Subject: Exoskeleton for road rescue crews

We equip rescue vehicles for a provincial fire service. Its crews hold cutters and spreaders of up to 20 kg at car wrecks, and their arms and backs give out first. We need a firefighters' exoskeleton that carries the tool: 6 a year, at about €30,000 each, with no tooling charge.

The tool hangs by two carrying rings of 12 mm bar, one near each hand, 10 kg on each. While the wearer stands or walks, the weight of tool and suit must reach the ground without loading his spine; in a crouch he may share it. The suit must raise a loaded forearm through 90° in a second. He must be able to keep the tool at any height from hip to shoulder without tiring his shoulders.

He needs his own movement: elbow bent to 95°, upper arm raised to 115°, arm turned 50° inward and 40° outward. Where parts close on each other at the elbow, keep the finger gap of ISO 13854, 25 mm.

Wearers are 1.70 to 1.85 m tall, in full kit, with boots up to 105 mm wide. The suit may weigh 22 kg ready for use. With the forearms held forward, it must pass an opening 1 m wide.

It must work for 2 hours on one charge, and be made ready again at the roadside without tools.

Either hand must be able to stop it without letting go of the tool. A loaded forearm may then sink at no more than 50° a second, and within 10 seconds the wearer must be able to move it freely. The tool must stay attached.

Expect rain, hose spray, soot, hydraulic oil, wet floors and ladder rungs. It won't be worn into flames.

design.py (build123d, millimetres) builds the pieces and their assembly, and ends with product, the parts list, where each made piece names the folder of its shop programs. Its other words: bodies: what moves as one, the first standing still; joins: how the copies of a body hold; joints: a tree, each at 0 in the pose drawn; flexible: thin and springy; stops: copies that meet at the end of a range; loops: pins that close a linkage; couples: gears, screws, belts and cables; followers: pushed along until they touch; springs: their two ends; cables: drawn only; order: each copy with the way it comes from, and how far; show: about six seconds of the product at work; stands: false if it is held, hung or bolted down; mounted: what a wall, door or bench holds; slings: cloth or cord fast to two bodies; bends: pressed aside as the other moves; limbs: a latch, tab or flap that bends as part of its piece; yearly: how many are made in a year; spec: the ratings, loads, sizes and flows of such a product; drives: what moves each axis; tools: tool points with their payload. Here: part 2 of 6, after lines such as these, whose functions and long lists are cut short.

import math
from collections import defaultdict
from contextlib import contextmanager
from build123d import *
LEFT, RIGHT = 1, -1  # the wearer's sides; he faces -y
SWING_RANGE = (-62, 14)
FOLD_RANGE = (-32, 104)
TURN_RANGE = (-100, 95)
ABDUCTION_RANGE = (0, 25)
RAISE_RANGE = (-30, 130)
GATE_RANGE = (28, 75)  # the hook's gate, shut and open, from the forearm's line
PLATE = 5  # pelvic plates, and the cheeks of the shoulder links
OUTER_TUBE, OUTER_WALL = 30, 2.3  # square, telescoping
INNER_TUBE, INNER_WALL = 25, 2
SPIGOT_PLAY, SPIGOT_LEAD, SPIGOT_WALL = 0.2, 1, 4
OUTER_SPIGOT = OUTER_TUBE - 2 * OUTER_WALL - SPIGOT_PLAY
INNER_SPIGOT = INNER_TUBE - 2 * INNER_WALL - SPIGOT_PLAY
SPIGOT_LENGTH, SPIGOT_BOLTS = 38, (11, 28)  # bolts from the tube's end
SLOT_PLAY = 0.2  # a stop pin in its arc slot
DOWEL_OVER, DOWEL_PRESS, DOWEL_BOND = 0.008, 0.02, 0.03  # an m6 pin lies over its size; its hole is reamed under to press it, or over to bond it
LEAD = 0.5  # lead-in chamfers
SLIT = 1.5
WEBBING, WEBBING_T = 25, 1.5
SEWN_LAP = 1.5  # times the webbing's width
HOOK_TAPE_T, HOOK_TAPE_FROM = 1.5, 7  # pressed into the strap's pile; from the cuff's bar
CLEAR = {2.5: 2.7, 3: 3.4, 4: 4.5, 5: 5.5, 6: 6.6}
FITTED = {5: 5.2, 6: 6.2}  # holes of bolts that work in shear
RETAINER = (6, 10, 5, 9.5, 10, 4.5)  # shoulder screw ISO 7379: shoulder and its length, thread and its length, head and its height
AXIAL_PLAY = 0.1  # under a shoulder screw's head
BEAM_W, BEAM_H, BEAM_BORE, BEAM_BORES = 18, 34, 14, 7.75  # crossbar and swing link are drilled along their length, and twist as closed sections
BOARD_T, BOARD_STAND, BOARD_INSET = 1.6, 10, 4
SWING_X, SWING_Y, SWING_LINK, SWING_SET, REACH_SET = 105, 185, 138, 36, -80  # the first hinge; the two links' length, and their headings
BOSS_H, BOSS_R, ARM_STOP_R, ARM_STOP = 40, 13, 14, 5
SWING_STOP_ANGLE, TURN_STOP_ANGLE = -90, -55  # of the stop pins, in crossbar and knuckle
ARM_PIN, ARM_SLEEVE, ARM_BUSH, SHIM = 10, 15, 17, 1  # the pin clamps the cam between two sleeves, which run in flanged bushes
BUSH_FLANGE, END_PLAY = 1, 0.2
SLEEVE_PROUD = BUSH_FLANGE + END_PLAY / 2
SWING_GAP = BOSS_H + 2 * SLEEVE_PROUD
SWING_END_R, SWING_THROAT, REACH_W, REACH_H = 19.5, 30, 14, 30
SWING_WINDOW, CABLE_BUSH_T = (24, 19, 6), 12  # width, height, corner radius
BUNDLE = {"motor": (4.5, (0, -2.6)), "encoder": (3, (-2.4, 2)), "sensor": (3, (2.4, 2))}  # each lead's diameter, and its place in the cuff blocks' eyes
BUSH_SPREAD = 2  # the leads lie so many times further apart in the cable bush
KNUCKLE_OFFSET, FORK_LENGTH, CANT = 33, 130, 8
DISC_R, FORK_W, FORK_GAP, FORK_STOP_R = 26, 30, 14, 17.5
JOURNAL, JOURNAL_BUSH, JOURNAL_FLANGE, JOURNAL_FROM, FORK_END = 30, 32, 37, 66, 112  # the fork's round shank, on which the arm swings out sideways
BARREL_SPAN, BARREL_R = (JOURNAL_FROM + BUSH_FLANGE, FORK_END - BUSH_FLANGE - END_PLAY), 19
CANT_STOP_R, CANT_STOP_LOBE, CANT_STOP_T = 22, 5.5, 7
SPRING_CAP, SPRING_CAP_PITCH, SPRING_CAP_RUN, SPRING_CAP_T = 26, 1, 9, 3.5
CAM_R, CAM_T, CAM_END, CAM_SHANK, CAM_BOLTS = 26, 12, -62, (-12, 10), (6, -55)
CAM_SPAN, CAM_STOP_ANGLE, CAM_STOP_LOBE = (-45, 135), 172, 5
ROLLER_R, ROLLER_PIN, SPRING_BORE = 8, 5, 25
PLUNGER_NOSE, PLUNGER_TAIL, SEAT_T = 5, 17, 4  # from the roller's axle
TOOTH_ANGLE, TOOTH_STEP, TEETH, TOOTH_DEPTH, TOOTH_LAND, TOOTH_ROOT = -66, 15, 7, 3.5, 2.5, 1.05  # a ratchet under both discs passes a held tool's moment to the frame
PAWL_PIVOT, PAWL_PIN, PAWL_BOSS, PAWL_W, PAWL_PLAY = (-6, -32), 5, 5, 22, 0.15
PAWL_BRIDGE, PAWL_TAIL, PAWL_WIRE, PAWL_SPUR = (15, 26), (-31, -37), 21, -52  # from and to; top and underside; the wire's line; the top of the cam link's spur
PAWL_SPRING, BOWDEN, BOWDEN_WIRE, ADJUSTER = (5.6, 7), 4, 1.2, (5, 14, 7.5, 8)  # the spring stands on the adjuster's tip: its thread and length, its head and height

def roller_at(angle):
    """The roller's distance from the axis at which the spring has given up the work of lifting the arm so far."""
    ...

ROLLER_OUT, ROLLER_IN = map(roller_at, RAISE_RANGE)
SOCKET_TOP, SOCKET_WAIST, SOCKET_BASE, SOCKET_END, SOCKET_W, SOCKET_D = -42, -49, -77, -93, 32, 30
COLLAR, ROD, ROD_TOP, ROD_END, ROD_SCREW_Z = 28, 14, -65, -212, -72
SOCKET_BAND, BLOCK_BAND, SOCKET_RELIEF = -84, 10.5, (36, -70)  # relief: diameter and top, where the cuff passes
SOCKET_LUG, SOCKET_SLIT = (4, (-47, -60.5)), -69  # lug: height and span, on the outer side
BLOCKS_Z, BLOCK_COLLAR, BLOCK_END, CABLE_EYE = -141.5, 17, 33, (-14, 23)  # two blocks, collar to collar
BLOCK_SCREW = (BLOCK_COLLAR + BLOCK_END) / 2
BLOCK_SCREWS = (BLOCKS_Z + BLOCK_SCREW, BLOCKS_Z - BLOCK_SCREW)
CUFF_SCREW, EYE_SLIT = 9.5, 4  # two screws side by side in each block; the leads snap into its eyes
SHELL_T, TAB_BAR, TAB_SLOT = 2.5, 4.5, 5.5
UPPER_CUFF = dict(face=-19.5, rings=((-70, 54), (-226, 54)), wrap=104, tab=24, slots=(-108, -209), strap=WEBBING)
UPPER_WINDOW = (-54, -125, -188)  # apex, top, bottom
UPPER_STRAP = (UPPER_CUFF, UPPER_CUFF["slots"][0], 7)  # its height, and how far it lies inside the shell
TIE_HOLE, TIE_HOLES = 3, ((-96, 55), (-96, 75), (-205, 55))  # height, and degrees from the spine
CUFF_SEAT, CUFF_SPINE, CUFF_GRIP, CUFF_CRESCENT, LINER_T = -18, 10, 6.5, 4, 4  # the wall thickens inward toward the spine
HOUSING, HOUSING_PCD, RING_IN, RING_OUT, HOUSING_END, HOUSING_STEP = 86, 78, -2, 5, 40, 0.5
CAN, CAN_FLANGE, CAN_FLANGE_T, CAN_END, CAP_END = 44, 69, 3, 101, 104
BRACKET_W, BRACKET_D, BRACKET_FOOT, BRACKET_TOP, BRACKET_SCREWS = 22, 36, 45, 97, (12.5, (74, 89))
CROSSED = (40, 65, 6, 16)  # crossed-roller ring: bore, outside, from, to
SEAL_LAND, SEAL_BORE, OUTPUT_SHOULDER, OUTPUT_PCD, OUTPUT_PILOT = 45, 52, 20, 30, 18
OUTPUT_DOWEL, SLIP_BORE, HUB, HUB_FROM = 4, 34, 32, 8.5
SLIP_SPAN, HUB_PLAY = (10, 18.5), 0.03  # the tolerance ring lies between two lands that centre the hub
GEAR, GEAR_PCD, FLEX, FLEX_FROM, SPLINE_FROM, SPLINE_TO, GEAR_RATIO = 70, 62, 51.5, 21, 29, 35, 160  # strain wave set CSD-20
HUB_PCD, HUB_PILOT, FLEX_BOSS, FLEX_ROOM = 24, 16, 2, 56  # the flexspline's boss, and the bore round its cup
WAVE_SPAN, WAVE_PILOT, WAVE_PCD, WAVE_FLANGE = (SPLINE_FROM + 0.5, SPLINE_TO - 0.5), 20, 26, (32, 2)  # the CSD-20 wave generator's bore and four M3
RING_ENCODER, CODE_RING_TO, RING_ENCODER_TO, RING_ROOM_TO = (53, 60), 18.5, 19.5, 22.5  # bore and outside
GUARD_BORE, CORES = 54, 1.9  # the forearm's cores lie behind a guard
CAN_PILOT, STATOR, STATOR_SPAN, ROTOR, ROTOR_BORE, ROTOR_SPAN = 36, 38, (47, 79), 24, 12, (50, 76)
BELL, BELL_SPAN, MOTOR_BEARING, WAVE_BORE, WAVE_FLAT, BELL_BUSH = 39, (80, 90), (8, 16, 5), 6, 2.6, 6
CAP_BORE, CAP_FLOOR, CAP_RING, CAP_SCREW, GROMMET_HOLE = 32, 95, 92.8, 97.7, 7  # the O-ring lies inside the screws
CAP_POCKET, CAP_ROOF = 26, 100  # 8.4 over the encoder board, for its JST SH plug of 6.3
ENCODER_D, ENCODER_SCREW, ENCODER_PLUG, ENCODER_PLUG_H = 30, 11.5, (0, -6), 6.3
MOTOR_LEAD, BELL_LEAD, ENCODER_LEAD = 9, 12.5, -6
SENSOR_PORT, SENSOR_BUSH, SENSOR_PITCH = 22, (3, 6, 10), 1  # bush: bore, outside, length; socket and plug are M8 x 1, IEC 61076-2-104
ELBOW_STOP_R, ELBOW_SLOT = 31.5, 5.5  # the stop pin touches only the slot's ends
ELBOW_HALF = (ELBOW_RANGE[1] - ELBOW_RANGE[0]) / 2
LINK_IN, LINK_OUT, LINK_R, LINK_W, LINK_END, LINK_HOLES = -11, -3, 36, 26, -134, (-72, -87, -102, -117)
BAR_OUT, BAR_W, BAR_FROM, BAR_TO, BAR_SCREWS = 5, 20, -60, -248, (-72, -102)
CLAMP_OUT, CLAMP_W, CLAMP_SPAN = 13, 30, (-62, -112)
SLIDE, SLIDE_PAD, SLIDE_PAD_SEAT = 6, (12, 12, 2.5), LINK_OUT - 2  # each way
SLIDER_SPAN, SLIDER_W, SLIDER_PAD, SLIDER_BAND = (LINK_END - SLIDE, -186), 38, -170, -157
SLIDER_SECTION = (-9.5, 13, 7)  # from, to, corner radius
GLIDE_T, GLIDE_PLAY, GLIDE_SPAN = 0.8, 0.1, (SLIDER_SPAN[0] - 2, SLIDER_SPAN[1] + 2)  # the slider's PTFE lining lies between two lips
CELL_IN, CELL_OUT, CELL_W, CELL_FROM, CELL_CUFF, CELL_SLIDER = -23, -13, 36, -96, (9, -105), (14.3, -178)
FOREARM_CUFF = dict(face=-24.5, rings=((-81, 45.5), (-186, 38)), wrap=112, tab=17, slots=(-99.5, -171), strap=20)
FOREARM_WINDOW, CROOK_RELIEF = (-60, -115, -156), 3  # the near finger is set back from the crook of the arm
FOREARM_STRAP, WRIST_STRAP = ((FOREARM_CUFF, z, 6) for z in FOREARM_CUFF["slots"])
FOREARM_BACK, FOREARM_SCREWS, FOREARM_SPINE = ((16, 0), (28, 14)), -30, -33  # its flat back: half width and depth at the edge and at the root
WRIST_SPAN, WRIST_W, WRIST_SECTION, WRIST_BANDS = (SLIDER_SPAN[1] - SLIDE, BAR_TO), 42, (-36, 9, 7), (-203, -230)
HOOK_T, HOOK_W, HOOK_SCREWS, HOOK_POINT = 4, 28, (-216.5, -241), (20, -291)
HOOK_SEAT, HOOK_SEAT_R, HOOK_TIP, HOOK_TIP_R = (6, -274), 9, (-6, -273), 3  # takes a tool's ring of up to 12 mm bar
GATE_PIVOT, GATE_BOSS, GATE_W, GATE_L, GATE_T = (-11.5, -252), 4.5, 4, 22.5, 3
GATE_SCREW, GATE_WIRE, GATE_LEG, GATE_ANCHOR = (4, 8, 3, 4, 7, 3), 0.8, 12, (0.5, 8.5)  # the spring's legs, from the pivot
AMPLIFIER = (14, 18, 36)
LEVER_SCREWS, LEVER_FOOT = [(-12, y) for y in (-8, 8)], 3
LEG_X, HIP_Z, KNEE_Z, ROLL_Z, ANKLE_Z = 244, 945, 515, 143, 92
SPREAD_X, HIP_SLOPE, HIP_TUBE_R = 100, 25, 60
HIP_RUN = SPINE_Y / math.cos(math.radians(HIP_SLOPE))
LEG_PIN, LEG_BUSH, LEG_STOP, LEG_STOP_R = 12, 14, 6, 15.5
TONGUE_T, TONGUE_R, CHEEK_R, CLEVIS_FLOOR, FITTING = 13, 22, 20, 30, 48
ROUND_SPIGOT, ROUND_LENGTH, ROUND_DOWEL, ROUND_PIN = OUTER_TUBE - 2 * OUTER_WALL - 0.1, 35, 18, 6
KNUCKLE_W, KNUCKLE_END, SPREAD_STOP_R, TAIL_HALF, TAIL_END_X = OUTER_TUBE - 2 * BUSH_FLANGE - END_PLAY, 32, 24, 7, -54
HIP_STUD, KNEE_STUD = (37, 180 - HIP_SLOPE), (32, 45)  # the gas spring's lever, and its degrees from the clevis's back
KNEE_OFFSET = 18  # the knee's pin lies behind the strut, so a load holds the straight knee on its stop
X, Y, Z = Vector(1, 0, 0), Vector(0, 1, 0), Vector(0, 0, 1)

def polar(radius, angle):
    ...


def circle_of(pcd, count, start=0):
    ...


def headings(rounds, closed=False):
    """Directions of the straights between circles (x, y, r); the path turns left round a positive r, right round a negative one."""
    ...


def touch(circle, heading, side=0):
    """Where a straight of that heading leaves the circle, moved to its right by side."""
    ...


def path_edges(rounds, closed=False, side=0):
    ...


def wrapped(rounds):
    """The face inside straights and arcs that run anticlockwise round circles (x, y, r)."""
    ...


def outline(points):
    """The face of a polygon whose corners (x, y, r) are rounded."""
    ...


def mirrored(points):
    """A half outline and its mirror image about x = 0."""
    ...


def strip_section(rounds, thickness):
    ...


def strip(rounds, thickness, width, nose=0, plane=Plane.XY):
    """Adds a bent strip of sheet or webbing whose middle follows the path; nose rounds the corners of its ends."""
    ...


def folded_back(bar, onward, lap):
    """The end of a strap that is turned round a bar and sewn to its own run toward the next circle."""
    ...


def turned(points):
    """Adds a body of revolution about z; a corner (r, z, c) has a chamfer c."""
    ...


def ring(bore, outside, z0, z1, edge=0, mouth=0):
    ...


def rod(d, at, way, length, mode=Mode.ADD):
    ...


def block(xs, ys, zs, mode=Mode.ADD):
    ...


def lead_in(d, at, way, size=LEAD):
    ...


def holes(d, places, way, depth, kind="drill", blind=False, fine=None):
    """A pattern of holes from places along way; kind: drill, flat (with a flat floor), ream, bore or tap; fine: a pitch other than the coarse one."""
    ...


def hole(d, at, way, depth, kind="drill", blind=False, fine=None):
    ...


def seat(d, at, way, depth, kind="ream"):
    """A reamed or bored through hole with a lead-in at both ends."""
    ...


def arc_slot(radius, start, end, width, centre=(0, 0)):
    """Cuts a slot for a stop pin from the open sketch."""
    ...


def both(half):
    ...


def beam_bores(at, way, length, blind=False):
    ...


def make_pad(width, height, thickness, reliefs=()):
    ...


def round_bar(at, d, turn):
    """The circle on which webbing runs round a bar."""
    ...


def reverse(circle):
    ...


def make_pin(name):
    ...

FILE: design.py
def make_shoulder_pin():
    return make_pin("Shoulder pin")


def make_pelvis_pin():
    return make_pin("Pelvis pin")


def make_leg_pin():
    return make_pin("Leg pin")


def make_roll_pin():
    return make_pin("Roll pin")


def make_ankle_pin():
    return make_pin("Ankle pin")


# ---- Shoulder
CAM_SPACER = FORK_W / 2 + SLEEVE_PROUD - CAM_T / 2


def make_cam_spacer():
    with BuildPart() as sleeve:
        ring(ARM_PIN + 0.1, ARM_SLEEVE - 0.04, *both(CAM_SPACER / 2), 0.3)
    return sleeve.part


def forked_end(x, way, height):
    """The corners of a link's side view round a forked end at x, whose body of that height lies along way."""
    top, throat = SWING_GAP / 2 + PLATE, x + way * SWING_THROAT
    half = [(throat + way * 18, height / 2, 12), (throat - way * 2, top, 12), (x - way * 30, top), (x - way * 30, SWING_GAP / 2), (throat, SWING_GAP / 2, 5.5)]
    return half + [(p[0], -p[1], *p[2:]) for p in reversed(half)]


def make_swing_link():  # one piece, forked at both ends
    top, flank = SWING_GAP / 2 + PLATE, BEAM_W / 2 + 20
    with BuildPart() as link:
        with BuildSketch():
            add(wrapped([(0, 0, SWING_END_R), (30, -flank, -20), (SWING_LINK - 28.5, -flank + 8, -12), (SWING_LINK, 0, SWING_END_R), (SWING_LINK - 30, flank, -20), (30, flank, -20)]))
            arc_slot(ARM_STOP_R, *(SWING_STOP_ANGLE - SWING_SET - a for a in SWING_RANGE), ARM_STOP + SLOT_PLAY)
            arc_slot(ARM_STOP_R, *(REACH_SET - SWING_SET + a for a in FOLD_RANGE), ARM_STOP + SLOT_PLAY, (SWING_LINK, 0))
        extrude(amount=top, both=True)
        with BuildSketch(Plane.XZ):
            add(outline(forked_end(0, 1, BEAM_H) + forked_end(SWING_LINK, -1, BEAM_H)[::-1]))
        extrude(amount=SWING_END_R, both=True, mode=Mode.INTERSECT)
        for x in (0, SWING_LINK):
            seat(LEG_PIN, (x, 0, top), -Z, 2 * top)
        beam_bores(X * SWING_THROAT, X, SWING_LINK - 2 * SWING_THROAT)
    return link.part


def make_reach_link():  # one piece, with a boss and a forked end
    top, middle, bulge = SWING_GAP / 2 + PLATE, SWING_LINK / 2, SWING_WINDOW[1] / 2 + 10
    neck = [(-20, BOSS_H / 2), (19, BOSS_H / 2, 8), (30, REACH_H / 2, 12), (middle - 25, REACH_H / 2, 12), (middle - 12, bulge, 12)]
    with BuildPart() as link:
        with BuildSketch():
            half = [(26, REACH_W / 2 + 40, -40), (SWING_LINK - 46, REACH_W / 2 + 70, -70)]
            add(wrapped([(0, 0, BOSS_R), *((x, -y, r) for x, y, r in half), (SWING_LINK, 0, SWING_END_R), *reversed(half)]))
            arc_slot(ARM_STOP_R, *(TURN_STOP_ANGLE - REACH_SET + a for a in TURN_RANGE), ARM_STOP + SLOT_PLAY, (SWING_LINK, 0))
        extrude(amount=top, both=True)
        with BuildSketch(Plane.XZ):
            add(outline(neck + forked_end(SWING_LINK, -1, 2 * bulge) + [(p[0], -p[1], *p[2:]) for p in reversed(neck)]))
            with Locations((middle, 0)):
                RectangleRounded(*SWING_WINDOW, mode=Mode.SUBTRACT)
        extrude(amount=SWING_END_R, both=True, mode=Mode.INTERSECT)
        seat(LEG_BUSH, Z * (BOSS_H / 2), -Z, BOSS_H)
        hole(ARM_STOP - DOWEL_PRESS, (ARM_STOP_R, 0, BOSS_H / 2), -Z, BOSS_H, "ream")
        seat(LEG_PIN, (SWING_LINK, 0, top), -Z, 2 * top)
    return link.part


def make_cable_bush():  # grips the arm's leads in the reach link's window; they are laid in through its slits
    width, height, r = SWING_WINDOW
    with BuildPart() as bush:
        with BuildSketch():
            RectangleRounded(width + 0.8, height + 0.8, r)
            for d, (u, v) in BUNDLE.values():
                with Locations((BUSH_SPREAD * u, BUSH_SPREAD * v)):
                    Circle(d / 2, mode=Mode.SUBTRACT)
                    Rectangle(0.8, height, align=(Align.CENTER, Align.MIN if v > 0 else Align.MAX), mode=Mode.SUBTRACT)
        extrude(amount=CABLE_BUSH_T / 2, both=True)
    return bush.part


def make_shoulder_knuckle():  # its barrel carries the fork, and has a stop slot for each arm
    (front, rear), stop, axis = (y - FORK_LENGTH for y in BARREL_SPAN), polar(ARM_STOP_R, TURN_STOP_ANGLE), (KNUCKLE_OFFSET, 0)
    flank, face = KNUCKLE_OFFSET - BARREL_R, Plane.XZ.offset(-front)
    with BuildPart() as knuckle:
        with BuildSketch():
            add(wrapped([(0, 0, BOSS_R), (-26, -30, -26), (flank - 2, front + 14, 0), (flank, front, 0), (flank, rear, 0), (BOSS_R, rear, 0)]))
        extrude(amount=BOSS_H / 2, both=True)
        with BuildSketch(face):
            add(wrapped([(flank, BOSS_H / 2, 0), (flank, -BOSS_H / 2, 0), (*axis, BARREL_R)]))
        extrude(amount=front - rear)
        with BuildSketch(face):
            ends = [Vector(axis) + Vector(polar(CANT_STOP_R, 90 + CANT + a)) for a in ABDUCTION_RANGE]
            half = [(at.X, at.Y, CANT_STOP_LOBE) for at in ends] + [(flank, BOSS_H / 2 - 2, 0)]
            add(wrapped([(*axis, BARREL_R), *half, *((x, -z, r) for x, z, r in reversed(half))]))
        extrude(amount=-CANT_STOP_T)
        with BuildSketch(face):
            for up in (1, -1):
                SlotArc(Edge.make_three_point_arc(*(Vector(axis) + Vector(polar(CANT_STOP_R, up * (90 + CANT + ABDUCTION_RANGE[1] * f))) for f in (0, 0.5, 1))), ARM_STOP + SLOT_PLAY)
        extrude(amount=1 - CANT_STOP_T, mode=Mode.SUBTRACT)
        seat(JOURNAL_BUSH, (KNUCKLE_OFFSET, front, 0), Y, rear - front, "bore")
        seat(LEG_BUSH, Z * (BOSS_H / 2), -Z, BOSS_H)
        hole(ARM_STOP - DOWEL_PRESS, (*stop, BOSS_H / 2), -Z, BOSS_H, "ream")
    return knuckle.part


def on_tooth(out, along, step=0):
    """A point out from the shoulder axis on a tooth's flank, moved along the rim the way the arm falls."""
    angle = TOOTH_ANGLE - step * TOOTH_STEP
    return tuple(Vector(polar(out, angle)) + Vector(polar(along, angle + 90)))[:2]


def tooth_ramp(step=0):
    """Where the ramp behind a tooth's flank leaves the rim."""
    return polar(DISC_R, TOOTH_ANGLE - (step + 1) * TOOTH_STEP + TOOTH_LAND)


def make_shoulder_fork():
    half, lug = FORK_W / 2, CANT_STOP_R + 4.5
    with BuildPart() as fork:
        with BuildSketch(Plane.YZ):
            add(wrapped([(0, 0, DISC_R), (24.5, -half - 6.5, -6.5), (JOURNAL_FROM - 11, -half - 8, -8), (JOURNAL_FROM, -JOURNAL_FLANGE / 2, 0), (JOURNAL_FROM, lug, 0),
                         (JOURNAL_FROM - 8, lug - 3, 3), (JOURNAL_FROM - 21, half + 8, -8), (33, half + 12, -12)]))
            arc_slot(FORK_STOP_R, *(CAM_STOP_ANGLE - a for a in RAISE_RANGE), ARM_STOP + SLOT_PLAY)
            with Locations(((ROLLER_IN + ROLLER_OUT) / 2, 0)):
                SlotCenterToCenter(ROLLER_OUT - ROLLER_IN, ROLLER_PIN + SLOT_PLAY, mode=Mode.SUBTRACT)
            for k in range(TEETH):
                add(outline([(*on_tooth(DISC_R - TOOTH_DEPTH, 0, k), TOOTH_ROOT), on_tooth(DISC_R + 1, 0, k), on_tooth(DISC_R + 1, -6, k), tooth_ramp(k)]), mode=Mode.SUBTRACT)
        extrude(amount=half, both=True)
        rod(JOURNAL - 0.06, Y * JOURNAL_FROM, Y, FORK_END - JOURNAL_FROM)
        chamfer(fork.faces().sort_by(Axis.Y)[-1].edges(), LEAD)
        with BuildSketch():
            add(outline(mirrored([(FORK_GAP / 2, -2 * DISC_R), (FORK_GAP / 2, 33, 6.5)])))
        extrude(amount=DISC_R + 1, both=True, mode=Mode.SUBTRACT)
        seat(ARM_BUSH, X * half, -X, FORK_W, "bore")
        hole(SPRING_BORE, Y * FORK_END, -Y, FORK_END - 15, "bore", blind=True)  # takes a 25 mm die spring, ISO 10243
        hole(SPRING_CAP, Y * FORK_END, -Y, SPRING_CAP_RUN + 2, "tap", blind=True, fine=SPRING_CAP_PITCH)
        hole(ARM_STOP - DOWEL_PRESS, (0, JOURNAL_FROM, CANT_STOP_R), -Y, 7, "ream", blind=True)
    return fork.part


def make_spring_cap():  # shuts the spring in, and keeps the fork in the knuckle; a pin spanner tightens it
    r, core, relief = SPRING_CAP / 2, SPRING_CAP / 2 - 0.7 * SPRING_CAP_PITCH, 2
    with BuildPart() as cap:
        turned([(0, SPRING_CAP_T), (JOURNAL_FLANGE / 2, SPRING_CAP_T, 1), (JOURNAL_FLANGE / 2, 0), (core, 0), (core, -relief), (r, -relief), (r, -SPRING_CAP_RUN, 0.7), (0, -SPRING_CAP_RUN)])
        hole(8, Z * SPRING_CAP_T, -Z, SPRING_CAP_T + SPRING_CAP_RUN, "tap")
        holes(4, [(x, 0, SPRING_CAP_T) for x in both(8.5)], -Z, 5, blind=True)
    return cap.part


def cam_point(angle):
    """Where the roller touches the cam when the arm is raised by angle."""
    before, centre, after = (Vector(polar(roller_at(a), a)) for a in (angle - 0.01, angle, angle + 0.01))
    return centre + Z.cross(after - before).normalized() * ROLLER_R


def make_cam_link():
    (front, back), stop, spur = CAM_SHANK, polar(FORK_STOP_R, CAM_STOP_ANGLE), PAWL_BRIDGE[1]
    lift = [cam_point(a) for a in range(CAM_SPAN[0], CAM_SPAN[1] + 1, 5)]
    rest = [(lift[-1].X, lift[-1].Y, 0), (-17.3, 15.7, -8), (*stop, CAM_STOP_LOBE), (front - 20, -22, -20), (front + 2, CAM_END + 2, 2), (spur - 1, CAM_END + 1, 1), (spur - 1, PAWL_SPUR - 1, 1),
            (back + 5.5, PAWL_SPUR + 5.5, -5.5), (back + 5.5, -27.5, -5.5), (lift[0].X, lift[0].Y, 0)]  # the stop pin's lobe, the shank, and the spur that seats the pawl's spring and cable
    with BuildPart() as link:
        with BuildSketch(Plane.YZ):
            add(Face(Wire([Edge.make_spline(lift), *path_edges(rest)])))
        extrude(amount=CAM_T / 2, both=True)
        seat(ARM_PIN, X * (CAM_T / 2), -X, CAM_T)
        holes(ARM_STOP - DOWEL_PRESS, [(CAM_T / 2, *at) for at in (stop, PAWL_PIVOT)], -X, CAM_T, "ream")
        holes(11, [(CAM_T / 2, *at) for at in (polar(15, 5), polar(15, -50), (-2, -17), (0, -43))], -X, CAM_T)  # they lighten it
        holes(FITTED[5], [(CAM_T / 2, y, CAM_BOLTS[1]) for y in both(CAM_BOLTS[0])], -X, CAM_T)
        hole(ADJUSTER[0], (0, PAWL_WIRE, CAM_END), Z, PAWL_SPUR - CAM_END, "tap")
    return link.part


def make_shoulder_pawl():  # it straddles the cam link, with a dog under each disc; the load draws the dogs in, so they can't jump out
    (top, underside), (bridge, end) = PAWL_TAIL, PAWL_BRIDGE
    tip, flank = (on_tooth(out, -PAWL_PLAY) for out in (DISC_R - TOOTH_DEPTH + 0.15, DISC_R + 2.5))
    with BuildPart() as pawl:
        with BuildSketch(Plane.YZ):
            add(outline([(PAWL_PIVOT[0], PAWL_PIVOT[1] - PAWL_BOSS), (end, underside, 1), (end, top, 1), (bridge + 1, top, 3.2), (*flank, 3.2), (*tip, TOOTH_ROOT + 0.1),
                         (*on_tooth(DISC_R + 0.2, -6.9), 3.2), (PAWL_PIVOT[0], PAWL_PIVOT[1] + PAWL_BOSS)]))
            with Locations(PAWL_PIVOT):
                Circle(PAWL_BOSS)
        extrude(amount=PAWL_W / 2, both=True)
        block(both(CAM_T / 2 + 0.2), (-DISC_R, bridge), (CAM_END, 0), Mode.SUBTRACT)
        hole(PAWL_PIN + 0.05, (PAWL_W / 2, *PAWL_PIVOT), -X, PAWL_W, "ream")
        hole(2, (0, PAWL_WIRE, top), -Z, top - underside)
    return pawl.part


def make_plunger():
    r = SPRING_BORE / 2 - 0.04
    with BuildPart() as plunger:
        turned([(0, -PLUNGER_NOSE), (r, -PLUNGER_NOSE, 0.8), (r, PLUNGER_TAIL, LEAD), (6, PLUNGER_TAIL), (6, PLUNGER_TAIL + 6, 1), (0, PLUNGER_TAIL + 6)])
        block(both(CAM_T / 2 + 0.2), both(SPRING_BORE), (-PLUNGER_NOSE, ROLLER_R + 1.5), Mode.SUBTRACT)
        hole(ROLLER_PIN + DOWEL_BOND, X * r, -X, 2 * r, "ream")
    return plunger.part


def make_spring_seat():
    r = SPRING_BORE / 2 - 0.2
    with BuildPart() as disc:
        turned([(0, 0), (r, 0, LEAD), (r, SEAT_T, LEAD), (6, SEAT_T), (6, SEAT_T + 5, 1), (0, SEAT_T + 5)])
    return disc.part


# ---- Upper arm
def make_arm_socket():
    half, (height, (top, foot)), neck = SOCKET_W / 2, SOCKET_LUG, PAWL_W / 2 + 1
    outer = [(half, SOCKET_BASE), (half, foot - height, 6.2), (half + height, foot), (half + height, top, 1), (neck, SOCKET_TOP)]
    with BuildPart() as socket:
        with BuildSketch(Plane.XZ):
            add(outline([*outer, (-neck, SOCKET_TOP), (-half, SOCKET_WAIST, 5), (-half, SOCKET_BASE)]))
        extrude(amount=SOCKET_D / 2, both=True)
        with BuildSketch(Plane.XY.offset(SOCKET_RELIEF[1])):
            Rectangle(2 * SOCKET_W, 2 * SOCKET_D)
            Circle(SOCKET_RELIEF[0] / 2, mode=Mode.SUBTRACT)
        extrude(amount=SOCKET_BASE - SOCKET_RELIEF[1], mode=Mode.SUBTRACT)
        rod(COLLAR, Z * SOCKET_BASE, -Z, SOCKET_BASE - SOCKET_END)
        block(both(CAM_T / 2 + 0.03), both(SOCKET_D), (CAM_END, 0), Mode.SUBTRACT)
        block(both(SLIT / 2), both(COLLAR), (SOCKET_END, SOCKET_SLIT), Mode.SUBTRACT)
        hole(ROD, Z * SOCKET_END, Z, ROD_TOP - SOCKET_END, "bore", blind=True)
        lead_in(ROD, Z * SOCKET_END, Z)
        hole(FITTED[5], (SOCKET_W / 2, 0, ROD_SCREW_Z), -X, SOCKET_W / 2)
        hole(5, (-SOCKET_W / 2, 0, ROD_SCREW_Z), X, (SOCKET_W - ROD) / 2 + 1, "tap")
        for y in both(CAM_BOLTS[0]):
            hole(10, (half + height, y, CAM_BOLTS[1]), -X, height, "flat", blind=True)
            hole(FITTED[5], (SOCKET_W / 2, y, CAM_BOLTS[1]), -X, SOCKET_W / 2)
            hole(5, (-SOCKET_W / 2, y, CAM_BOLTS[1]), X, SOCKET_W / 2 - CAM_T / 2, "tap")
    return socket.part


def make_arm_rod():
    with BuildPart() as bar:
        ring(0, ROD - 0.04, ROD_END, ROD_TOP, 0.8)
        hole(FITTED[5], (ROD / 2, 0, ROD_SCREW_Z), -X, ROD)
    return bar.part


def make_cuff_block():
    with BuildPart() as saddle:
        rod(COLLAR, Z * 0.5, Z, BLOCK_END - 0.5)
        with BuildSketch(Plane.XY.offset(BLOCK_COLLAR)):
            add(outline([(CUFF_SEAT, -15, 2), (15, -15, 11), (15, 15, 11), (CUFF_SEAT, 15, 2)]))
        extrude(amount=BLOCK_END - BLOCK_COLLAR)
        for y in both(CABLE_EYE[1]):
            rod(17, (CABLE_EYE[0], y, BLOCK_END), -Z, 10)
            block((CUFF_SEAT, -6), (0, y), (BLOCK_END, BLOCK_END - 10))
            hole(11.5, (CABLE_EYE[0], y, BLOCK_END), -Z, 20)
            block([CABLE_EYE[0] + x for x in both(EYE_SLIT / 2)], (y, 2 * y), (0, BLOCK_END), Mode.SUBTRACT)
        hole(ROD + 0.1, Z * BLOCK_END, -Z, BLOCK_END)
        block((0, COLLAR), both(SLIT / 2), (0, BLOCK_END), Mode.SUBTRACT)
        holes(5, [(CUFF_SEAT, y, BLOCK_SCREW) for y in both(CUFF_SCREW)], X, 8, blind=True)
    return saddle.part


def cuff_ring(cuff, z):
    """Centre and mean radius of a cuff's shell at z."""
    (z0, r0), (z1, r1) = cuff["rings"]
    wall = cuff.get("wall", SHELL_T)
    r = r0 + (r1 - r0) * (z - z0) / (z1 - z0) + wall / 2
    return cuff["face"] - wall / 2 - r, r


def on_tab(cuff, z, from_end):
    """A point of the rear tab's middle plane."""
    x, r = cuff_ring(cuff, z)
    return Vector(x, 0, z) + Vector(polar(r, cuff["wrap"])) + Vector(polar(cuff["tab"] - from_end, cuff["wrap"] + 90))


def cuff_shell(cuff, side_view):
    """Adds a shell that wraps the limb from outside and ends in slotted tabs, trimmed to its view from the front."""
    wall, sections = cuff.get("wall", SHELL_T), []
    for z, _ in cuff["rings"]:
        (x, r), end = cuff_ring(cuff, z), on_tab(cuff, z, 0)
        sections.append(Pos(0, 0, z) * strip_section([(end.X, -end.Y, 0), (x, 0, r), (end.X, end.Y, 0)], wall))
    add(Solid.make_loft(sections, ruled=True))
    with BuildSketch(Plane.XZ) as view:
        add(outline(side_view))
    extrude(view.sketch, amount=150, both=True, mode=Mode.INTERSECT)
    for z in cuff["slots"]:
        at, normal = on_tab(cuff, z, TAB_BAR + TAB_SLOT / 2), Vector(polar(1, cuff["wrap"]))
        for side in (-1, 1):
            with BuildSketch(Plane((at.X, side * at.Y, z), x_dir=Z, z_dir=(normal.X, side * normal.Y, 0))) as slot:
                RectangleRounded(cuff["strap"] + 2, TAB_SLOT, 0.8)
            extrude(slot.sketch, amount=wall + 2, both=True, mode=Mode.SUBTRACT)


def window(apex, top, bottom):
    """Corners of the U between two fingers, from the bottom up."""
    r = (top - bottom) / 2 - 0.5
    return [(-250, bottom), (apex, bottom, r), (apex, top, r), (-250, top)]


def cuff_screws(x):
    return [(x, y, z) for y in both(CUFF_SCREW) for z in BLOCK_SCREWS]


def make_upper_cuff():
    (top, bore), (bottom, _) = UPPER_CUFF["rings"]
    finger, (middle, _) = 2 * UPPER_CUFF["slots"][0] - UPPER_WINDOW[1], cuff_ring(UPPER_CUFF, top)
    with BuildPart() as cuff:
        with BuildSketch(Plane.XY.offset(bottom)):
            with Locations((middle, 0)):
                Circle(bore + 0.5)
            with Locations((middle - CUFF_CRESCENT, 0)):
                Circle(bore, mode=Mode.SUBTRACT)
        extrude(amount=top - bottom)
        cuff_shell(UPPER_CUFF, [(0, top - 1), (0, bottom + 1), (-250, bottom + 1), *window(*UPPER_WINDOW), (-250, finger), (-76, finger, 30), (-30, top - 1, 12)])
        with BuildSketch(Plane.YZ.offset(CUFF_SEAT)):
            with Locations((0, BLOCKS_Z)):
                RectangleRounded(31, 124, 6)
        extrude(amount=-CUFF_SPINE)
        holes(CLEAR[4], cuff_screws(CUFF_SEAT), -X, CUFF_SPINE)
        holes(8.2, cuff_screws(CUFF_SEAT - CUFF_GRIP), -X, CUFF_SPINE, "flat")
        for z, angle in TIE_HOLES:
            for out in (Vector(polar(1, side * angle)) for side in (-1, 1)):
                hole(TIE_HOLE, Vector(middle, 0, z) + out * (bore + SHELL_T + 1), -out, SHELL_T + CUFF_CRESCENT + 2)
    return cuff.part


def make_upper_liner():
    return make_pad(26, 120, LINER_T)

def strap_run(cuff, z, slack, lap_to=None):
    """From the rear tab's bar round the limb to the front one. A short strap's sewn end is turned inward, out of the lap's way."""
    (x, r), at = cuff_ring(cuff, z), on_tab(cuff, z, TAB_BAR / 2)
    bar = round_bar((at.X, at.Y), math.hypot(TAB_BAR, cuff.get("wall", SHELL_T)), -1)
    return [bar if lap_to else reverse(bar), (x, 0, r - slack), (bar[0], -bar[1], bar[2])]


def strap_lap(aside, cuff, z, slack, lap_to=None):
    """The path back along the outside of the run, to the rear bar or to the angle lap_to."""
    rear, limb, front = run = strap_run(cuff, z, slack, lap_to)
    first, last = headings(run)
    if lap_to:
        first, rear = math.radians(lap_to + 90), limb
    start, end = (Vector(touch(circle, way, aside)) + Vector(math.cos(way), math.sin(way)) * along for circle, way, along in ((front, last, -HOOK_TAPE_FROM), (rear, first, -3 if lap_to else 0)))
    return [(start.X, start.Y, 0), (*limb[:2], -limb[2] - aside), (end.X, end.Y, 0)]


def make_cuff_strap(cuff, *sizes):
    """Loop-faced webbing, sewn round the rear bar; it is pulled tight through the front slot, and its hook tape is pressed down on its own run."""
    run, ((x, y, _), *lap), r = strap_run(cuff, *sizes), strap_lap(WEBBING_T + HOOK_TAPE_T, cuff, *sizes), 2 * WEBBING_T
    with BuildPart() as strap:
        strip([folded_back(*run[:2], SEWN_LAP * cuff["strap"]), *run, (*touch((x, y, r), headings(run)[1]), r), *lap], WEBBING_T, cuff["strap"])
    return strap.part


def make_hook_tape(cuff, *sizes):
    with BuildPart() as tape:
        strip(strap_lap((WEBBING_T + HOOK_TAPE_T) / 2, cuff, *sizes), HOOK_TAPE_T, cuff["strap"])
    return tape.part


def make_upper_arm_strap():
    return make_cuff_strap(*UPPER_STRAP)


# ---- Elbow drive: turned pieces have z along the elbow axis
BRACKET_SLIT = BRACKET_TOP - 38


def make_elbow_bracket():
    half, end = BRACKET_D / 2, ELBOW_HALF - math.degrees((ELBOW_SLOT - ARM_STOP - SLOT_PLAY) / 2 / ELBOW_STOP_R)
    with BuildPart() as bracket:
        with BuildSketch(Plane.YZ.offset(RING_IN)):
            add(wrapped([(0, 0, HOUSING / 2), (half + 10, 46, -10), (half, BRACKET_TOP, 0), (-half, BRACKET_TOP, 0), (-half - 10, 46, -10)]))
        extrude(amount=RING_OUT - RING_IN)
        block(both(BRACKET_W / 2), both(half), (BRACKET_FOOT + 1, BRACKET_TOP))
        rod(CROSSED[1] - 0.05, X * RING_OUT, X, CROSSED[2] - RING_OUT)  # pilots the housing and clamps the bearing's outer ring
        rod(CROSSED[1] - 8, X * RING_OUT, X, CROSSED[2] - RING_OUT, Mode.SUBTRACT)
        with BuildSketch(Plane.YZ.offset(RING_IN)):
            SlotArc(Edge.make_three_point_arc(*(polar(ELBOW_STOP_R, a - 90) for a in (-end, 0, end))), ELBOW_SLOT)
        extrude(amount=3.5, mode=Mode.SUBTRACT)
        hole(SEAL_BORE, X * RING_OUT, -X, RING_OUT - RING_IN, "bore")
        lead_in(SEAL_BORE, X * RING_OUT, -X)
        hole(ROD, Z * BRACKET_TOP, -Z, BRACKET_TOP - BRACKET_FOOT - 4, "bore", blind=True)
        lead_in(ROD, Z * BRACKET_TOP, -Z)
        block(both(SLIT / 2), both(BRACKET_D), (BRACKET_SLIT, BRACKET_TOP), Mode.SUBTRACT)
        holes(4, [(RING_OUT, y, z) for y, z in circle_of(HOUSING_PCD, 6)], -X, RING_OUT - RING_IN, "tap")
        for y, z in ((y, z) for y in both(BRACKET_SCREWS[0]) for z in BRACKET_SCREWS[1]):
            hole(CLEAR[4], (BRACKET_W / 2, y, z), -X, BRACKET_W / 2)
            hole(4, (-BRACKET_W / 2, y, z), X, BRACKET_W / 2, "tap")
    return bracket.part


def gear_screws(z):
    return [(x, y, z) for x, y in circle_of(GEAR_PCD, 12, 15)]


def hub_screws(z):
    return [(x, y, z) for x, y in circle_of(HUB_PCD, 9, 90)]


def make_gear_housing():
    bores = ((GEAR, HOUSING_END, SPLINE_FROM), (FLEX_ROOM, SPLINE_FROM, RING_ROOM_TO), (RING_ENCODER[1], RING_ROOM_TO, CROSSED[3]), (CROSSED[1], CROSSED[3], RING_OUT))
    first, *inside, last = [(d / 2, z) for d, *span in bores for z in span]
    wall = (HOUSING - FLEX_ROOM) / 2 + 1
    with BuildPart() as housing:
        turned([(*last, 0.3), (HOUSING / 2, RING_OUT, LEAD), (HOUSING / 2, SPLINE_FROM), (HOUSING / 2 - HOUSING_STEP, SPLINE_FROM + HOUSING_STEP), (HOUSING / 2 - HOUSING_STEP, HOUSING_END, LEAD), (*first, 0.3), *inside])
        holes(CLEAR[4], [(x, y, HOUSING_END) for x, y in circle_of(HOUSING_PCD, 6)], -Z, HOUSING_END - RING_OUT)
        holes(3, gear_screws(SPLINE_FROM), -Z, 4.8, "tap", blind=True)
        hole(SENSOR_BUSH[1], (0, HOUSING / 2, SENSOR_PORT), -Y, wall)
        hole(8, (0, -HOUSING / 2, SENSOR_PORT), Y, wall, "tap", fine=SENSOR_PITCH)
    return housing.part


FRONT_BEARING = HOUSING_END + MOTOR_BEARING[2]
MOTOR_SEAT, MOTOR_JOURNAL = MOTOR_BEARING[1] - 0.01, MOTOR_BEARING[0] + 0.004  # M7, k5


def make_gear_plate():
    pilot, boss, seat_r = GEAR / 2 - 0.02, CAN_PILOT / 2 - 0.02, MOTOR_SEAT / 2
    with BuildPart() as plate:
        turned([(6.5, SPLINE_TO), (pilot, SPLINE_TO, 0.3), (pilot, HOUSING_END, 0.3), (boss, HOUSING_END), (boss, FRONT_BEARING, LEAD), (seat_r, FRONT_BEARING, 0.3), (seat_r, HOUSING_END), (6.5, HOUSING_END)])
        holes(CLEAR[3], gear_screws(HOUSING_END), -Z, HOUSING_END - SPLINE_TO)
    return plate.part


def cap_screws():
    return [Vector(at) for at in circle_of(2, 3, -90)]


def make_motor_can():
    flange = HOUSING_END + CAN_FLANGE_T
    with BuildPart() as can:
        turned([(CAN_PILOT / 2, HOUSING_END, LEAD), (CAN_FLANGE / 2, HOUSING_END), (CAN_FLANGE / 2, flange, LEAD), (CAN / 2, flange), (CAN / 2, CAN_END, 0.3), (BELL / 2, CAN_END, 0.8),
                (BELL / 2, BELL_SPAN[0]), (STATOR / 2, BELL_SPAN[0]), (STATOR / 2, STATOR_SPAN[0]), (CAN_PILOT / 2, STATOR_SPAN[0])])
        holes(CLEAR[3], gear_screws(HOUSING_END), Z, CAN_FLANGE_T)
        for way in cap_screws():
            hole(CLEAR[3], way * (CAN / 2) + Z * CAP_SCREW, -way, 3.5)
    return can.part


def make_end_bell():
    (z0, z1), seat_r, width = BELL_SPAN, MOTOR_SEAT / 2, MOTOR_BEARING[2]
    with BuildPart() as bell:
        turned([(seat_r, z0, 0.3), (BELL / 2 - 0.02, z0, 0.2), (BELL / 2 - 0.02, z1, 0.3), (seat_r, z1), (seat_r, z1 - 3), (6.5, z1 - 3), (6.5, z0 + width), (seat_r, z0 + width)])
        holes(2.5, [(x, 0, z1) for x in both(ENCODER_SCREW)], -Z, z1 - z0, "tap")
        hole(BELL_BUSH, (0, BELL_LEAD, z1), -Z, z1 - z0)
    return bell.part


def make_motor_cap():
    spigot, groove, z0 = BELL / 2 - 0.03, BELL / 2 - 1.2, BELL_SPAN[1]
    with BuildPart() as cap:
        turned([(CAP_BORE / 2, z0), (spigot, z0, LEAD), (spigot, CAP_RING - 1), (groove, CAP_RING - 1), (groove, CAP_RING + 1), (spigot, CAP_RING + 1), (spigot, CAN_END), (CAN / 2, CAN_END, 0.3),
                (CAN / 2, CAP_END, 1.2), (0, CAP_END), (0, CAP_ROOF), (CAP_POCKET / 2, CAP_ROOF), (CAP_POCKET / 2, CAP_FLOOR, 1), (CAP_BORE / 2, CAP_FLOOR)])
        holes(GROMMET_HOLE, [(0, y, CAP_END) for y in (MOTOR_LEAD, ENCODER_LEAD)], -Z, CAP_END - CAP_ROOF)
        for way in cap_screws():
            hole(3, way * (BELL / 2) + Z * CAP_SCREW, -way, 4.3, "tap", blind=True)
    return cap.part


def make_encoder_board():
    with BuildPart() as board:
        with BuildSketch():
            Circle(ENCODER_D / 2)
            with Locations((0, BELL_LEAD - 4.5)):
                Rectangle(ENCODER_D, ENCODER_D, align=(Align.CENTER, Align.MIN), mode=Mode.SUBTRACT)
            with Locations((-ENCODER_SCREW, 0), (ENCODER_SCREW, 0)):
                Circle(CLEAR[2.5] / 2, mode=Mode.SUBTRACT)
        extrude(amount=BOARD_T)
    return board.part


ROTOR_END = BELL_SPAN[0] + MOTOR_BEARING[2] + 2


def make_rotor_shaft():
    wave, journal, seat_r = WAVE_BORE / 2 - 0.012, MOTOR_JOURNAL / 2, ROTOR_BORE / 2 - 0.02
    with BuildPart() as shaft:
        turned([(0, SPLINE_FROM), (wave, SPLINE_FROM, 0.4), (wave, SPLINE_TO - 0.5), (journal, SPLINE_TO - 0.5, 0.3), (journal, FRONT_BEARING), (5, FRONT_BEARING), (5, ROTOR_SPAN[0] - 3), (7, ROTOR_SPAN[0] - 3),
                (7, ROTOR_SPAN[0]), (seat_r, ROTOR_SPAN[0]), (seat_r, ROTOR_SPAN[1] + 1, LEAD), (5, ROTOR_SPAN[1] + 1), (5, BELL_SPAN[0]), (journal, BELL_SPAN[0]), (journal, ROTOR_END, 0.3), (0, ROTOR_END)])
        block((WAVE_FLAT, WAVE_BORE), both(WAVE_BORE), (SPLINE_FROM, SPLINE_TO - 0.5), Mode.SUBTRACT)
        hole(6.05, Z * ROTOR_END, -Z, 2, "flat", blind=True)
    return shaft.part


def wave_screws(z):
    return [(x, y, z) for x, y in circle_of(WAVE_PCD, 4, 45)]


def make_wave_hub():
    (z0, z1), (flange, thickness), pilot = WAVE_SPAN, WAVE_FLANGE, WAVE_PILOT / 2 - 0.01
    with BuildPart() as hub:
        turned([(WAVE_FLAT - 0.1, z0 - thickness), (flange / 2, z0 - thickness, 0.3), (flange / 2, z0), (pilot, z0), (pilot, z1, 0.3), (WAVE_FLAT - 0.1, z1)])
        with BuildSketch(Plane.XY.offset(z1)):
            Circle(WAVE_BORE / 2)
            with Locations((WAVE_FLAT + 0.02, 0)):
                Rectangle(WAVE_BORE, WAVE_BORE, align=(Align.MIN, Align.CENTER), mode=Mode.SUBTRACT)
        extrude(amount=z0 - thickness - z1, mode=Mode.SUBTRACT)
        holes(CLEAR[3], wave_screws(z0 - thickness), Z, thickness)
    return hub.part


def make_wave_generator():
    with BuildPart() as cam:
        ring(WAVE_PILOT, FLEX - 1.6, *WAVE_SPAN, 0.3, 0.3)
        holes(3, wave_screws(WAVE_SPAN[0]), Z, WAVE_SPAN[1] - WAVE_SPAN[0])
    return cam.part


def make_output_shaft():
    pilot, journal = OUTPUT_PILOT / 2 - 0.02, CROSSED[0] / 2
    with BuildPart() as shaft:
        turned([(0, LINK_OUT - 3), (pilot, LINK_OUT - 3, LEAD), (pilot, LINK_OUT), (journal, LINK_OUT, LEAD), (journal, CROSSED[3]), (SEAL_LAND / 2 - 0.02, CROSSED[3]), (SEAL_LAND / 2 - 0.02, OUTPUT_SHOULDER, 0.3),
                (SLIP_BORE / 2, OUTPUT_SHOULDER, 0.3), (SLIP_BORE / 2, SLIP_SPAN[0]), (HUB / 2 + HUB_PLAY / 2, SLIP_SPAN[0], 0.2), (HUB / 2 + HUB_PLAY / 2, HUB_FROM), (0, HUB_FROM)])
        hole(RETAINER[2], Z * HUB_FROM, -Z, RETAINER[3] + 1.3, "tap", blind=True)
        holes(4, [(x, y, LINK_OUT) for x, y in circle_of(OUTPUT_PCD, 6)], Z, 7.5, "tap", blind=True)
        holes(OUTPUT_DOWEL + DOWEL_BOND, [(0, y, LINK_OUT) for y in both(OUTPUT_PCD / 2)], Z, 7.5, "ream", blind=True)
    return shaft.part


def make_seal_sleeve():
    with BuildPart() as sleeve:
        ring(CROSSED[0] + 0.05, SEAL_LAND, LINK_OUT, CROSSED[2], LEAD)
    return sleeve.part


def make_slip_hub():
    room, land, pilot = RETAINER[4] / 2 + 1, (SLIP_BORE - HUB_PLAY) / 2, HUB_PILOT / 2 - 0.01
    web, top = HUB_FROM + RETAINER[1] - AXIAL_PLAY, FLEX_FROM + FLEX_BOSS
    with BuildPart() as hub:
        turned([(0, HUB_FROM), (HUB / 2, HUB_FROM, 0.4), (HUB / 2, SLIP_SPAN[1]), (land, SLIP_SPAN[1]), (land, OUTPUT_SHOULDER + 0.3, 0.2), (HUB / 2, OUTPUT_SHOULDER + 0.3), (HUB / 2, FLEX_FROM, 0.2),
                (pilot, FLEX_FROM), (pilot, top, 0.4), (room, top), (room, web), (0, web)])
        hole(FITTED[6], Z * HUB_FROM, Z, RETAINER[1])
        holes(4, hub_screws(FLEX_FROM), -Z, FLEX_FROM - HUB_FROM, "tap")
    return hub.part


def make_lead_guard():  # keeps the cores off the flexspline
    with BuildPart() as guard:
        ring(GUARD_BORE - 0.4, FLEX_ROOM - 0.2, RING_ENCODER_TO + 0.1, SPLINE_FROM - 1)
    return guard.part


# ---- Forearm
def make_forearm_link():
    half = LINK_W / 2
    with BuildPart() as link:
        with BuildSketch(Plane.YZ.offset(LINK_IN)):
            add(wrapped([(0, 0, LINK_R + 1), (-half - 20, -48, -20), (3 - half, LINK_END + 3, 3), (half - 3, LINK_END + 3, 3), (half + 20, -48, -20)]))
        extrude(amount=LINK_OUT - LINK_IN)
        seat(OUTPUT_PILOT, X * LINK_OUT, -X, LINK_OUT - LINK_IN)
        holes(CLEAR[4], [(LINK_OUT, y, z) for y, z in circle_of(OUTPUT_PCD, 6)], -X, LINK_OUT - LINK_IN)
        holes(OUTPUT_DOWEL + DOWEL_BOND, [(LINK_OUT, 0, z) for z in both(OUTPUT_PCD / 2)], -X, LINK_OUT - LINK_IN, "ream")
        holes(ARM_STOP - DOWEL_PRESS, [(LINK_OUT, *polar(ELBOW_STOP_R, angle - 90)) for angle in both(ELBOW_HALF)], -X, LINK_OUT - LINK_IN, "ream")  # one stop pin hole for each arm
        holes(5, [(LINK_OUT, 0, z) for z in LINK_HOLES], -X, LINK_OUT - LINK_IN, "tap")
    return link.part


def make_forearm_bar():
    with BuildPart() as bar:
        block((LINK_OUT, BAR_OUT), both(BAR_W / 2), (BAR_FROM, BAR_TO))
        holes(FITTED[5], [(BAR_OUT, 0, z) for z in BAR_SCREWS], -X, BAR_OUT - LINK_OUT)
        holes(5, [(BAR_OUT, 0, z) for z in HOOK_SCREWS], -X, BAR_OUT - LINK_OUT, "tap")
    return bar.part


def make_bar_clamp():
    with BuildPart() as clamp:
        with BuildSketch(Plane.YZ.offset(LINK_OUT + 1)):
            with Locations((0, sum(CLAMP_SPAN) / 2)):
                RectangleRounded(CLAMP_W, CLAMP_SPAN[0] - CLAMP_SPAN[1], 4)
        extrude(amount=CLAMP_OUT - LINK_OUT - 1)
        block((LINK_OUT, BAR_OUT), both(BAR_W / 2 + 0.1), (0, BAR_TO), Mode.SUBTRACT)
        holes(CLEAR[5], [(CLAMP_OUT, 0, z) for z in BAR_SCREWS], -X, CLAMP_OUT - BAR_OUT)
    return clamp.part


def rounded_block(section, width, span, mode=Mode.ADD):
    x0, x1, r = section
    with BuildSketch(Plane.XY.offset(span[1])) as face:
        with Locations(((x0 + x1) / 2, 0)):
            RectangleRounded(x1 - x0, width, r)
    extrude(face.sketch, amount=span[0] - span[1], mode=mode)


def make_cuff_slider():
    with BuildPart() as slider:
        rounded_block(SLIDER_SECTION, SLIDER_W, SLIDER_SPAN)
        rounded_block((CELL_OUT, SLIDER_SECTION[1], 1), SLIDER_W + 1, (SLIDER_PAD, SLIDER_SPAN[1]))
        for room, span in ((0.3, SLIDER_SPAN), (GLIDE_T + GLIDE_PLAY, GLIDE_SPAN)):
            block((LINK_OUT - room, BAR_OUT + room), both(BAR_W / 2 + room), span, Mode.SUBTRACT)
        block((SLIDE_PAD_SEAT, LINK_OUT), both(SLIDE_PAD[0] / 2 + 0.2), (0, SLIDER_SPAN[0] - SLIDE_PAD[1] - 1), Mode.SUBTRACT)
        block((BAR_OUT, CLAMP_OUT), both(SLIT / 2), (0, SLIDER_PAD), Mode.SUBTRACT)  # the hose clamp takes up wear
        holes(CLEAR[4], [(SLIDER_SECTION[1], y, CELL_SLIDER[1]) for y in both(CELL_SLIDER[0])], -X, SLIDER_SECTION[1] - CELL_OUT)
    return slider.part


def make_forearm_cuff():
    (top, _), (bottom, _), face = *FOREARM_CUFF["rings"], FOREARM_CUFF["face"]
    cone = lambda shift, grow: Solid.make_loft([Wire.make_circle(bore + grow, Plane((cuff_ring(FOREARM_CUFF, z)[0] - shift, 0, z))) for z, bore in FOREARM_CUFF["rings"]], ruled=True)
    with BuildPart() as cuff:
        add(cone(0, 0.5))
        with BuildSketch(Plane.XY.offset(bottom)):
            add(outline([(face + 0.1 - depth, y) for y, depth in mirrored(list(FOREARM_BACK))]))
        extrude(amount=top - bottom)
        add(cone(CUFF_CRESCENT, 0), mode=Mode.SUBTRACT)
        cuff_shell(FOREARM_CUFF, [(0, top - 0.5), (0, bottom + 0.5), (-250, bottom + 0.5), *window(*FOREARM_WINDOW), (-250, top - 0.5 - CROOK_RELIEF), (-62, top - 0.5 - CROOK_RELIEF, 20), (-42, top - 0.5, 20)])
        block((FOREARM_SPINE, face - 2), both(14), (top - 6, bottom + 6))
        with BuildSketch(Plane.YZ.offset(CELL_IN)):
            with Locations((0, CELL_CUFF[1])):
                RectangleRounded(30, 18, 3)
        extrude(amount=FOREARM_SCREWS - CELL_IN)
        holes(CLEAR[4], [(CELL_IN, y, CELL_CUFF[1]) for y in both(CELL_CUFF[0])], -X, CELL_IN - FOREARM_SCREWS)
        holes(8.2, [(FOREARM_SCREWS, y, CELL_CUFF[1]) for y in both(CELL_CUFF[0])], -X, CUFF_SPINE, "flat")
    return cuff.part


def make_forearm_liner():
    return make_pad(20, 62, LINER_T)


def make_forearm_strap():
    return make_cuff_strap(*FOREARM_STRAP)


def make_wrist_strap():
    return make_cuff_strap(*WRIST_STRAP)


AMPLIFIER_Z = sum(WRIST_BANDS) / 2


def make_wrist_block():
    with BuildPart() as wrist:
        rounded_block(WRIST_SECTION, WRIST_W, WRIST_SPAN)
        chamfer(wrist.faces().sort_by(Axis.Z)[0].edges(), 2)
        rounded_block((WRIST_SECTION[0] + 3, LINK_OUT - AMPLIFIER[0] - 3, 4), WRIST_W - 6, (WRIST_SPAN[0], BAR_TO + 4), Mode.SUBTRACT)  # lightens it
        block((LINK_OUT, BAR_OUT), both(BAR_W / 2 + 0.2), (0, BAR_TO), Mode.SUBTRACT)
        block((BAR_OUT, CLAMP_OUT), both(HOOK_W / 2 + 0.2), (0, BAR_TO), Mode.SUBTRACT)
        block((LINK_OUT - AMPLIFIER[0] - 0.3, LINK_OUT), both(AMPLIFIER[1] / 2 + 0.3), [AMPLIFIER_Z + z for z in both(AMPLIFIER[2] / 2 + 0.3)], Mode.SUBTRACT)
        with BuildSketch(Plane.XZ):  # the leads' way
            with Locations((LINK_OUT - AMPLIFIER[0] / 2, AMPLIFIER_Z)):
                SlotOverall(13, 6, rotation=90)
        extrude(amount=WRIST_W, both=True, mode=Mode.SUBTRACT)
        holes(4, [(x, y, BAR_TO) for x, y in LEVER_SCREWS], Z, 7, blind=True)
    return wrist.part


def beside_open_gate(along, aside):
    return tuple(Vector(GATE_PIVOT) + Vector(polar(along, GATE_RANGE[1] - 90)) + Vector(polar(GATE_W / 2 + aside, GATE_RANGE[1])))[:2]


def make_tool_hook():
    half, top = HOOK_W / 2, WRIST_SPAN[0] - 5
    throat = [(*beside_open_gate(0, 0), 0), (*beside_open_gate(GATE_L, -2), -2), (*HOOK_SEAT, -HOOK_SEAT_R), (*HOOK_TIP, HOOK_TIP_R), (*HOOK_SEAT, HOOK_SEAT_R + 2 * HOOK_TIP_R)]
    with BuildPart() as hook:
        with BuildSketch(Plane.YZ):
            add(wrapped([(half - 3, top, 3), (3 - half, top, 3), (-half, GATE_PIVOT[1] + 2, 0), *throat, (*HOOK_POINT, 2), (HOOK_POINT[0] - 4, BAR_TO - 8, 6), (half, BAR_TO - 0.5, 0)]))
            with Locations(GATE_PIVOT):
                Circle(GATE_BOSS)
        extrude(amount=HOOK_T / 2, both=True)
        holes(CLEAR[5], [(HOOK_T / 2, 0, z) for z in HOOK_SCREWS], -X, HOOK_T)
        hole(GATE_SCREW[2], (HOOK_T / 2, *GATE_PIVOT), -X, HOOK_T, "tap")
        hole(GATE_WIRE + 0.4, Vector(HOOK_T / 2, *GATE_PIVOT) + Vector(0, *GATE_ANCHOR), -X, HOOK_T)
    return hook.part


def make_hook_gate():  # its ear lies beside the hook, and its finger shuts on the inside of the tip
    face = AXIAL_PLAY + GATE_T
    with BuildPart() as gate:
        with BuildSketch(Plane.YZ.offset(-HOOK_T)):
            add(wrapped([(0, 0, GATE_BOSS), (-GATE_W / 2 - 4, -8, -4), (0.5 - GATE_W / 2, 0.5 - GATE_L, 0.5), (GATE_W / 2 - 0.5, 0.5 - GATE_L, 0.5), (GATE_W / 2 + 4, -8, -4)]))
        extrude(amount=HOOK_T + face)
        block((-HOOK_T, AXIAL_PLAY), both(GATE_L), (-9, GATE_L), Mode.SUBTRACT)
        hole(GATE_SCREW[0] + 0.1, X * face, -X, GATE_T)
        hole(GATE_WIRE + 0.4, (face, 0, -GATE_LEG), -X, face + HOOK_T)
    return gate.part


# ---- Hip and knee
def round_spigot(at, way):
    spigot = Solid.make_cylinder(ROUND_SPIGOT / 2, ROUND_LENGTH, Plane(at, z_dir=way))
    add(spigot.chamfer(SPIGOT_LEAD, None, spigot.faces().sort_by(Axis((0, 0, 0), way))[-1].edges()))
    hole(round(ROUND_SPIGOT - 2 * SPIGOT_WALL), at + way * ROUND_LENGTH, -way, ROUND_LENGTH - 3, "flat", blind=True)


def make_hip_knuckle():
    with BuildPart() as knuckle:
        with BuildSketch(Plane.XZ):
            add(wrapped([(0, 0, 17), (TAIL_END_X + 3, 4 - TAIL_HALF, 3), (TAIL_END_X + 3, 3 - TAIL_HALF, 3), (-20.5, -TAIL_HALF - 8, -8), (0, 0, 17), (KNUCKLE_END, -15, 0), (KNUCKLE_END, 15, 0)]))
        extrude(amount=KNUCKLE_W / 2, both=True)
        round_spigot(X * KNUCKLE_END, X)
        seat(LEG_BUSH, Y * (KNUCKLE_W / 2), -Y, KNUCKLE_W)
        hole(LEG_STOP - DOWEL_PRESS, (-SPREAD_STOP_R, KNUCKLE_W / 2, 0), -Y, KNUCKLE_W, "ream")
        hole(ROUND_PIN - DOWEL_PRESS, (KNUCKLE_END + ROUND_DOWEL, KNUCKLE_W / 2, 0), -Y, KNUCKLE_W, "ream")
    return knuckle.part


HIP_CORNER = LEG_X - SPREAD_X


def make_hip_tube(side):
    path = [(KNUCKLE_END, 0, 0), (HIP_CORNER - HIP_TUBE_R, -HIP_TUBE_R, -HIP_TUBE_R), (HIP_CORNER, FITTING - HIP_RUN, 0)]
    dowel = Y.rotate(Axis.X, -side * HIP_SLOPE)
    with BuildPart() as tube:
        with BuildSketch(Plane.YZ.offset(KNUCKLE_END)):
            Circle(OUTER_TUBE / 2)
            Circle(OUTER_TUBE / 2 - OUTER_WALL, mode=Mode.SUBTRACT)
        sweep(path=Wire(path_edges(path)))
        hole(ROUND_PIN + DOWEL_BOND, X * (KNUCKLE_END + ROUND_DOWEL) + dowel * (OUTER_TUBE / 2), -dowel, OUTER_TUBE, "ream")
        hole(ROUND_PIN + DOWEL_BOND, (HIP_CORNER + OUTER_TUBE / 2, FITTING + ROUND_DOWEL - HIP_RUN, 0), -X, OUTER_TUBE, "ream")
    return tube.part


def make_hip_tube_left():
    return make_hip_tube(LEFT)


def make_hip_tube_right():
    return make_hip_tube(RIGHT)


def stud_at(stud, pivot=0):
    y, z = polar(*stud)
    return pivot + y, z


def clevis(rounds, stud, pivot=0):
    """Adds two cheeks with their pivot, stop pin and gas spring holes."""
    half = OUTER_TUBE / 2
    with BuildSketch(Plane.YZ) as cheek:
        add(wrapped(rounds))
    extrude(cheek.sketch, amount=half, both=True)
    block(both((TONGUE_T + END_PLAY) / 2 + BUSH_FLANGE), both(60), (-60, CLEVIS_FLOOR), Mode.SUBTRACT)
    seat(LEG_PIN, (half, pivot, 0), -X, OUTER_TUBE)
    hole(LEG_STOP - DOWEL_PRESS, (half, pivot, LEG_STOP_R), -X, OUTER_TUBE, "ream")
    hole(6, (half, *stud_at(stud, pivot)), -X, OUTER_TUBE, "tap")


def square_spigot(size, start, way):
    """Adds a spigot for a square tube that ends at start, with the holes for its two cross bolts."""
    spigot = Solid.make_box(size, size, SPIGOT_LENGTH, Plane((-size / 2, -size / 2, min(start, start + way * SPIGOT_LENGTH))))
    add(spigot.chamfer(SPIGOT_LEAD, None, spigot.faces().sort_by(Axis((0, 0, 0), Z * way))[-1].edges()))
    hole(round(size - 2 * SPIGOT_WALL), Z * (start + way * SPIGOT_LENGTH), Z * -way, SPIGOT_LENGTH - 3, "flat", blind=True)
    holes(FITTED[5], [(0, size / 2, start + way * z) for z in SPIGOT_BOLTS], -Y, size)


def make_hip_clevis():
    half = OUTER_TUBE / 2
    with BuildPart() as fork:
        clevis([(0, 0, CHEEK_R), (half, FITTING, 0), (-half, FITTING, 0), (*stud_at(HIP_STUD), 9)], HIP_STUD)
        round_spigot(Z * FITTING, Z)
        hole(ROUND_PIN - DOWEL_PRESS, (half, 0, FITTING + ROUND_DOWEL), -X, OUTER_TUBE, "ream")
    return fork.part


def make_knee_clevis():
    half = INNER_TUBE / 2
    with BuildPart() as fork:
        clevis([(KNEE_OFFSET, 0, CHEEK_R), (*stud_at(KNEE_STUD, KNEE_OFFSET), 6.5), (half, FITTING, 0), (-half, FITTING, 0), (10 - half, FITTING - 10, 10)], KNEE_STUD, KNEE_OFFSET)
        square_spigot(INNER_SPIGOT, FITTING, 1)
    return fork.part


def make_tongue(stops, front, neck, pivot=0):
    half = OUTER_SPIGOT / 2
    with BuildPart() as tongue:
        with BuildSketch(Plane.YZ):
            add(wrapped([(pivot, 0, TONGUE_R), front, (-half, -FITTING, 0), (half, -FITTING, 0), (half + 8, neck, -8)]))
            arc_slot(LEG_STOP_R, *stops, LEG_STOP + SLOT_PLAY, (pivot, 0))
        extrude(amount=TONGUE_T / 2, both=True)
        block(both(OUTER_TUBE / 2), both(half), (-FITTING, -CLEVIS_FLOOR - 4))
        square_spigot(OUTER_SPIGOT, -FITTING, -1)
        seat(LEG_BUSH, (TONGUE_T / 2, pivot, 0), -X, TONGUE_T)
    return tongue.part
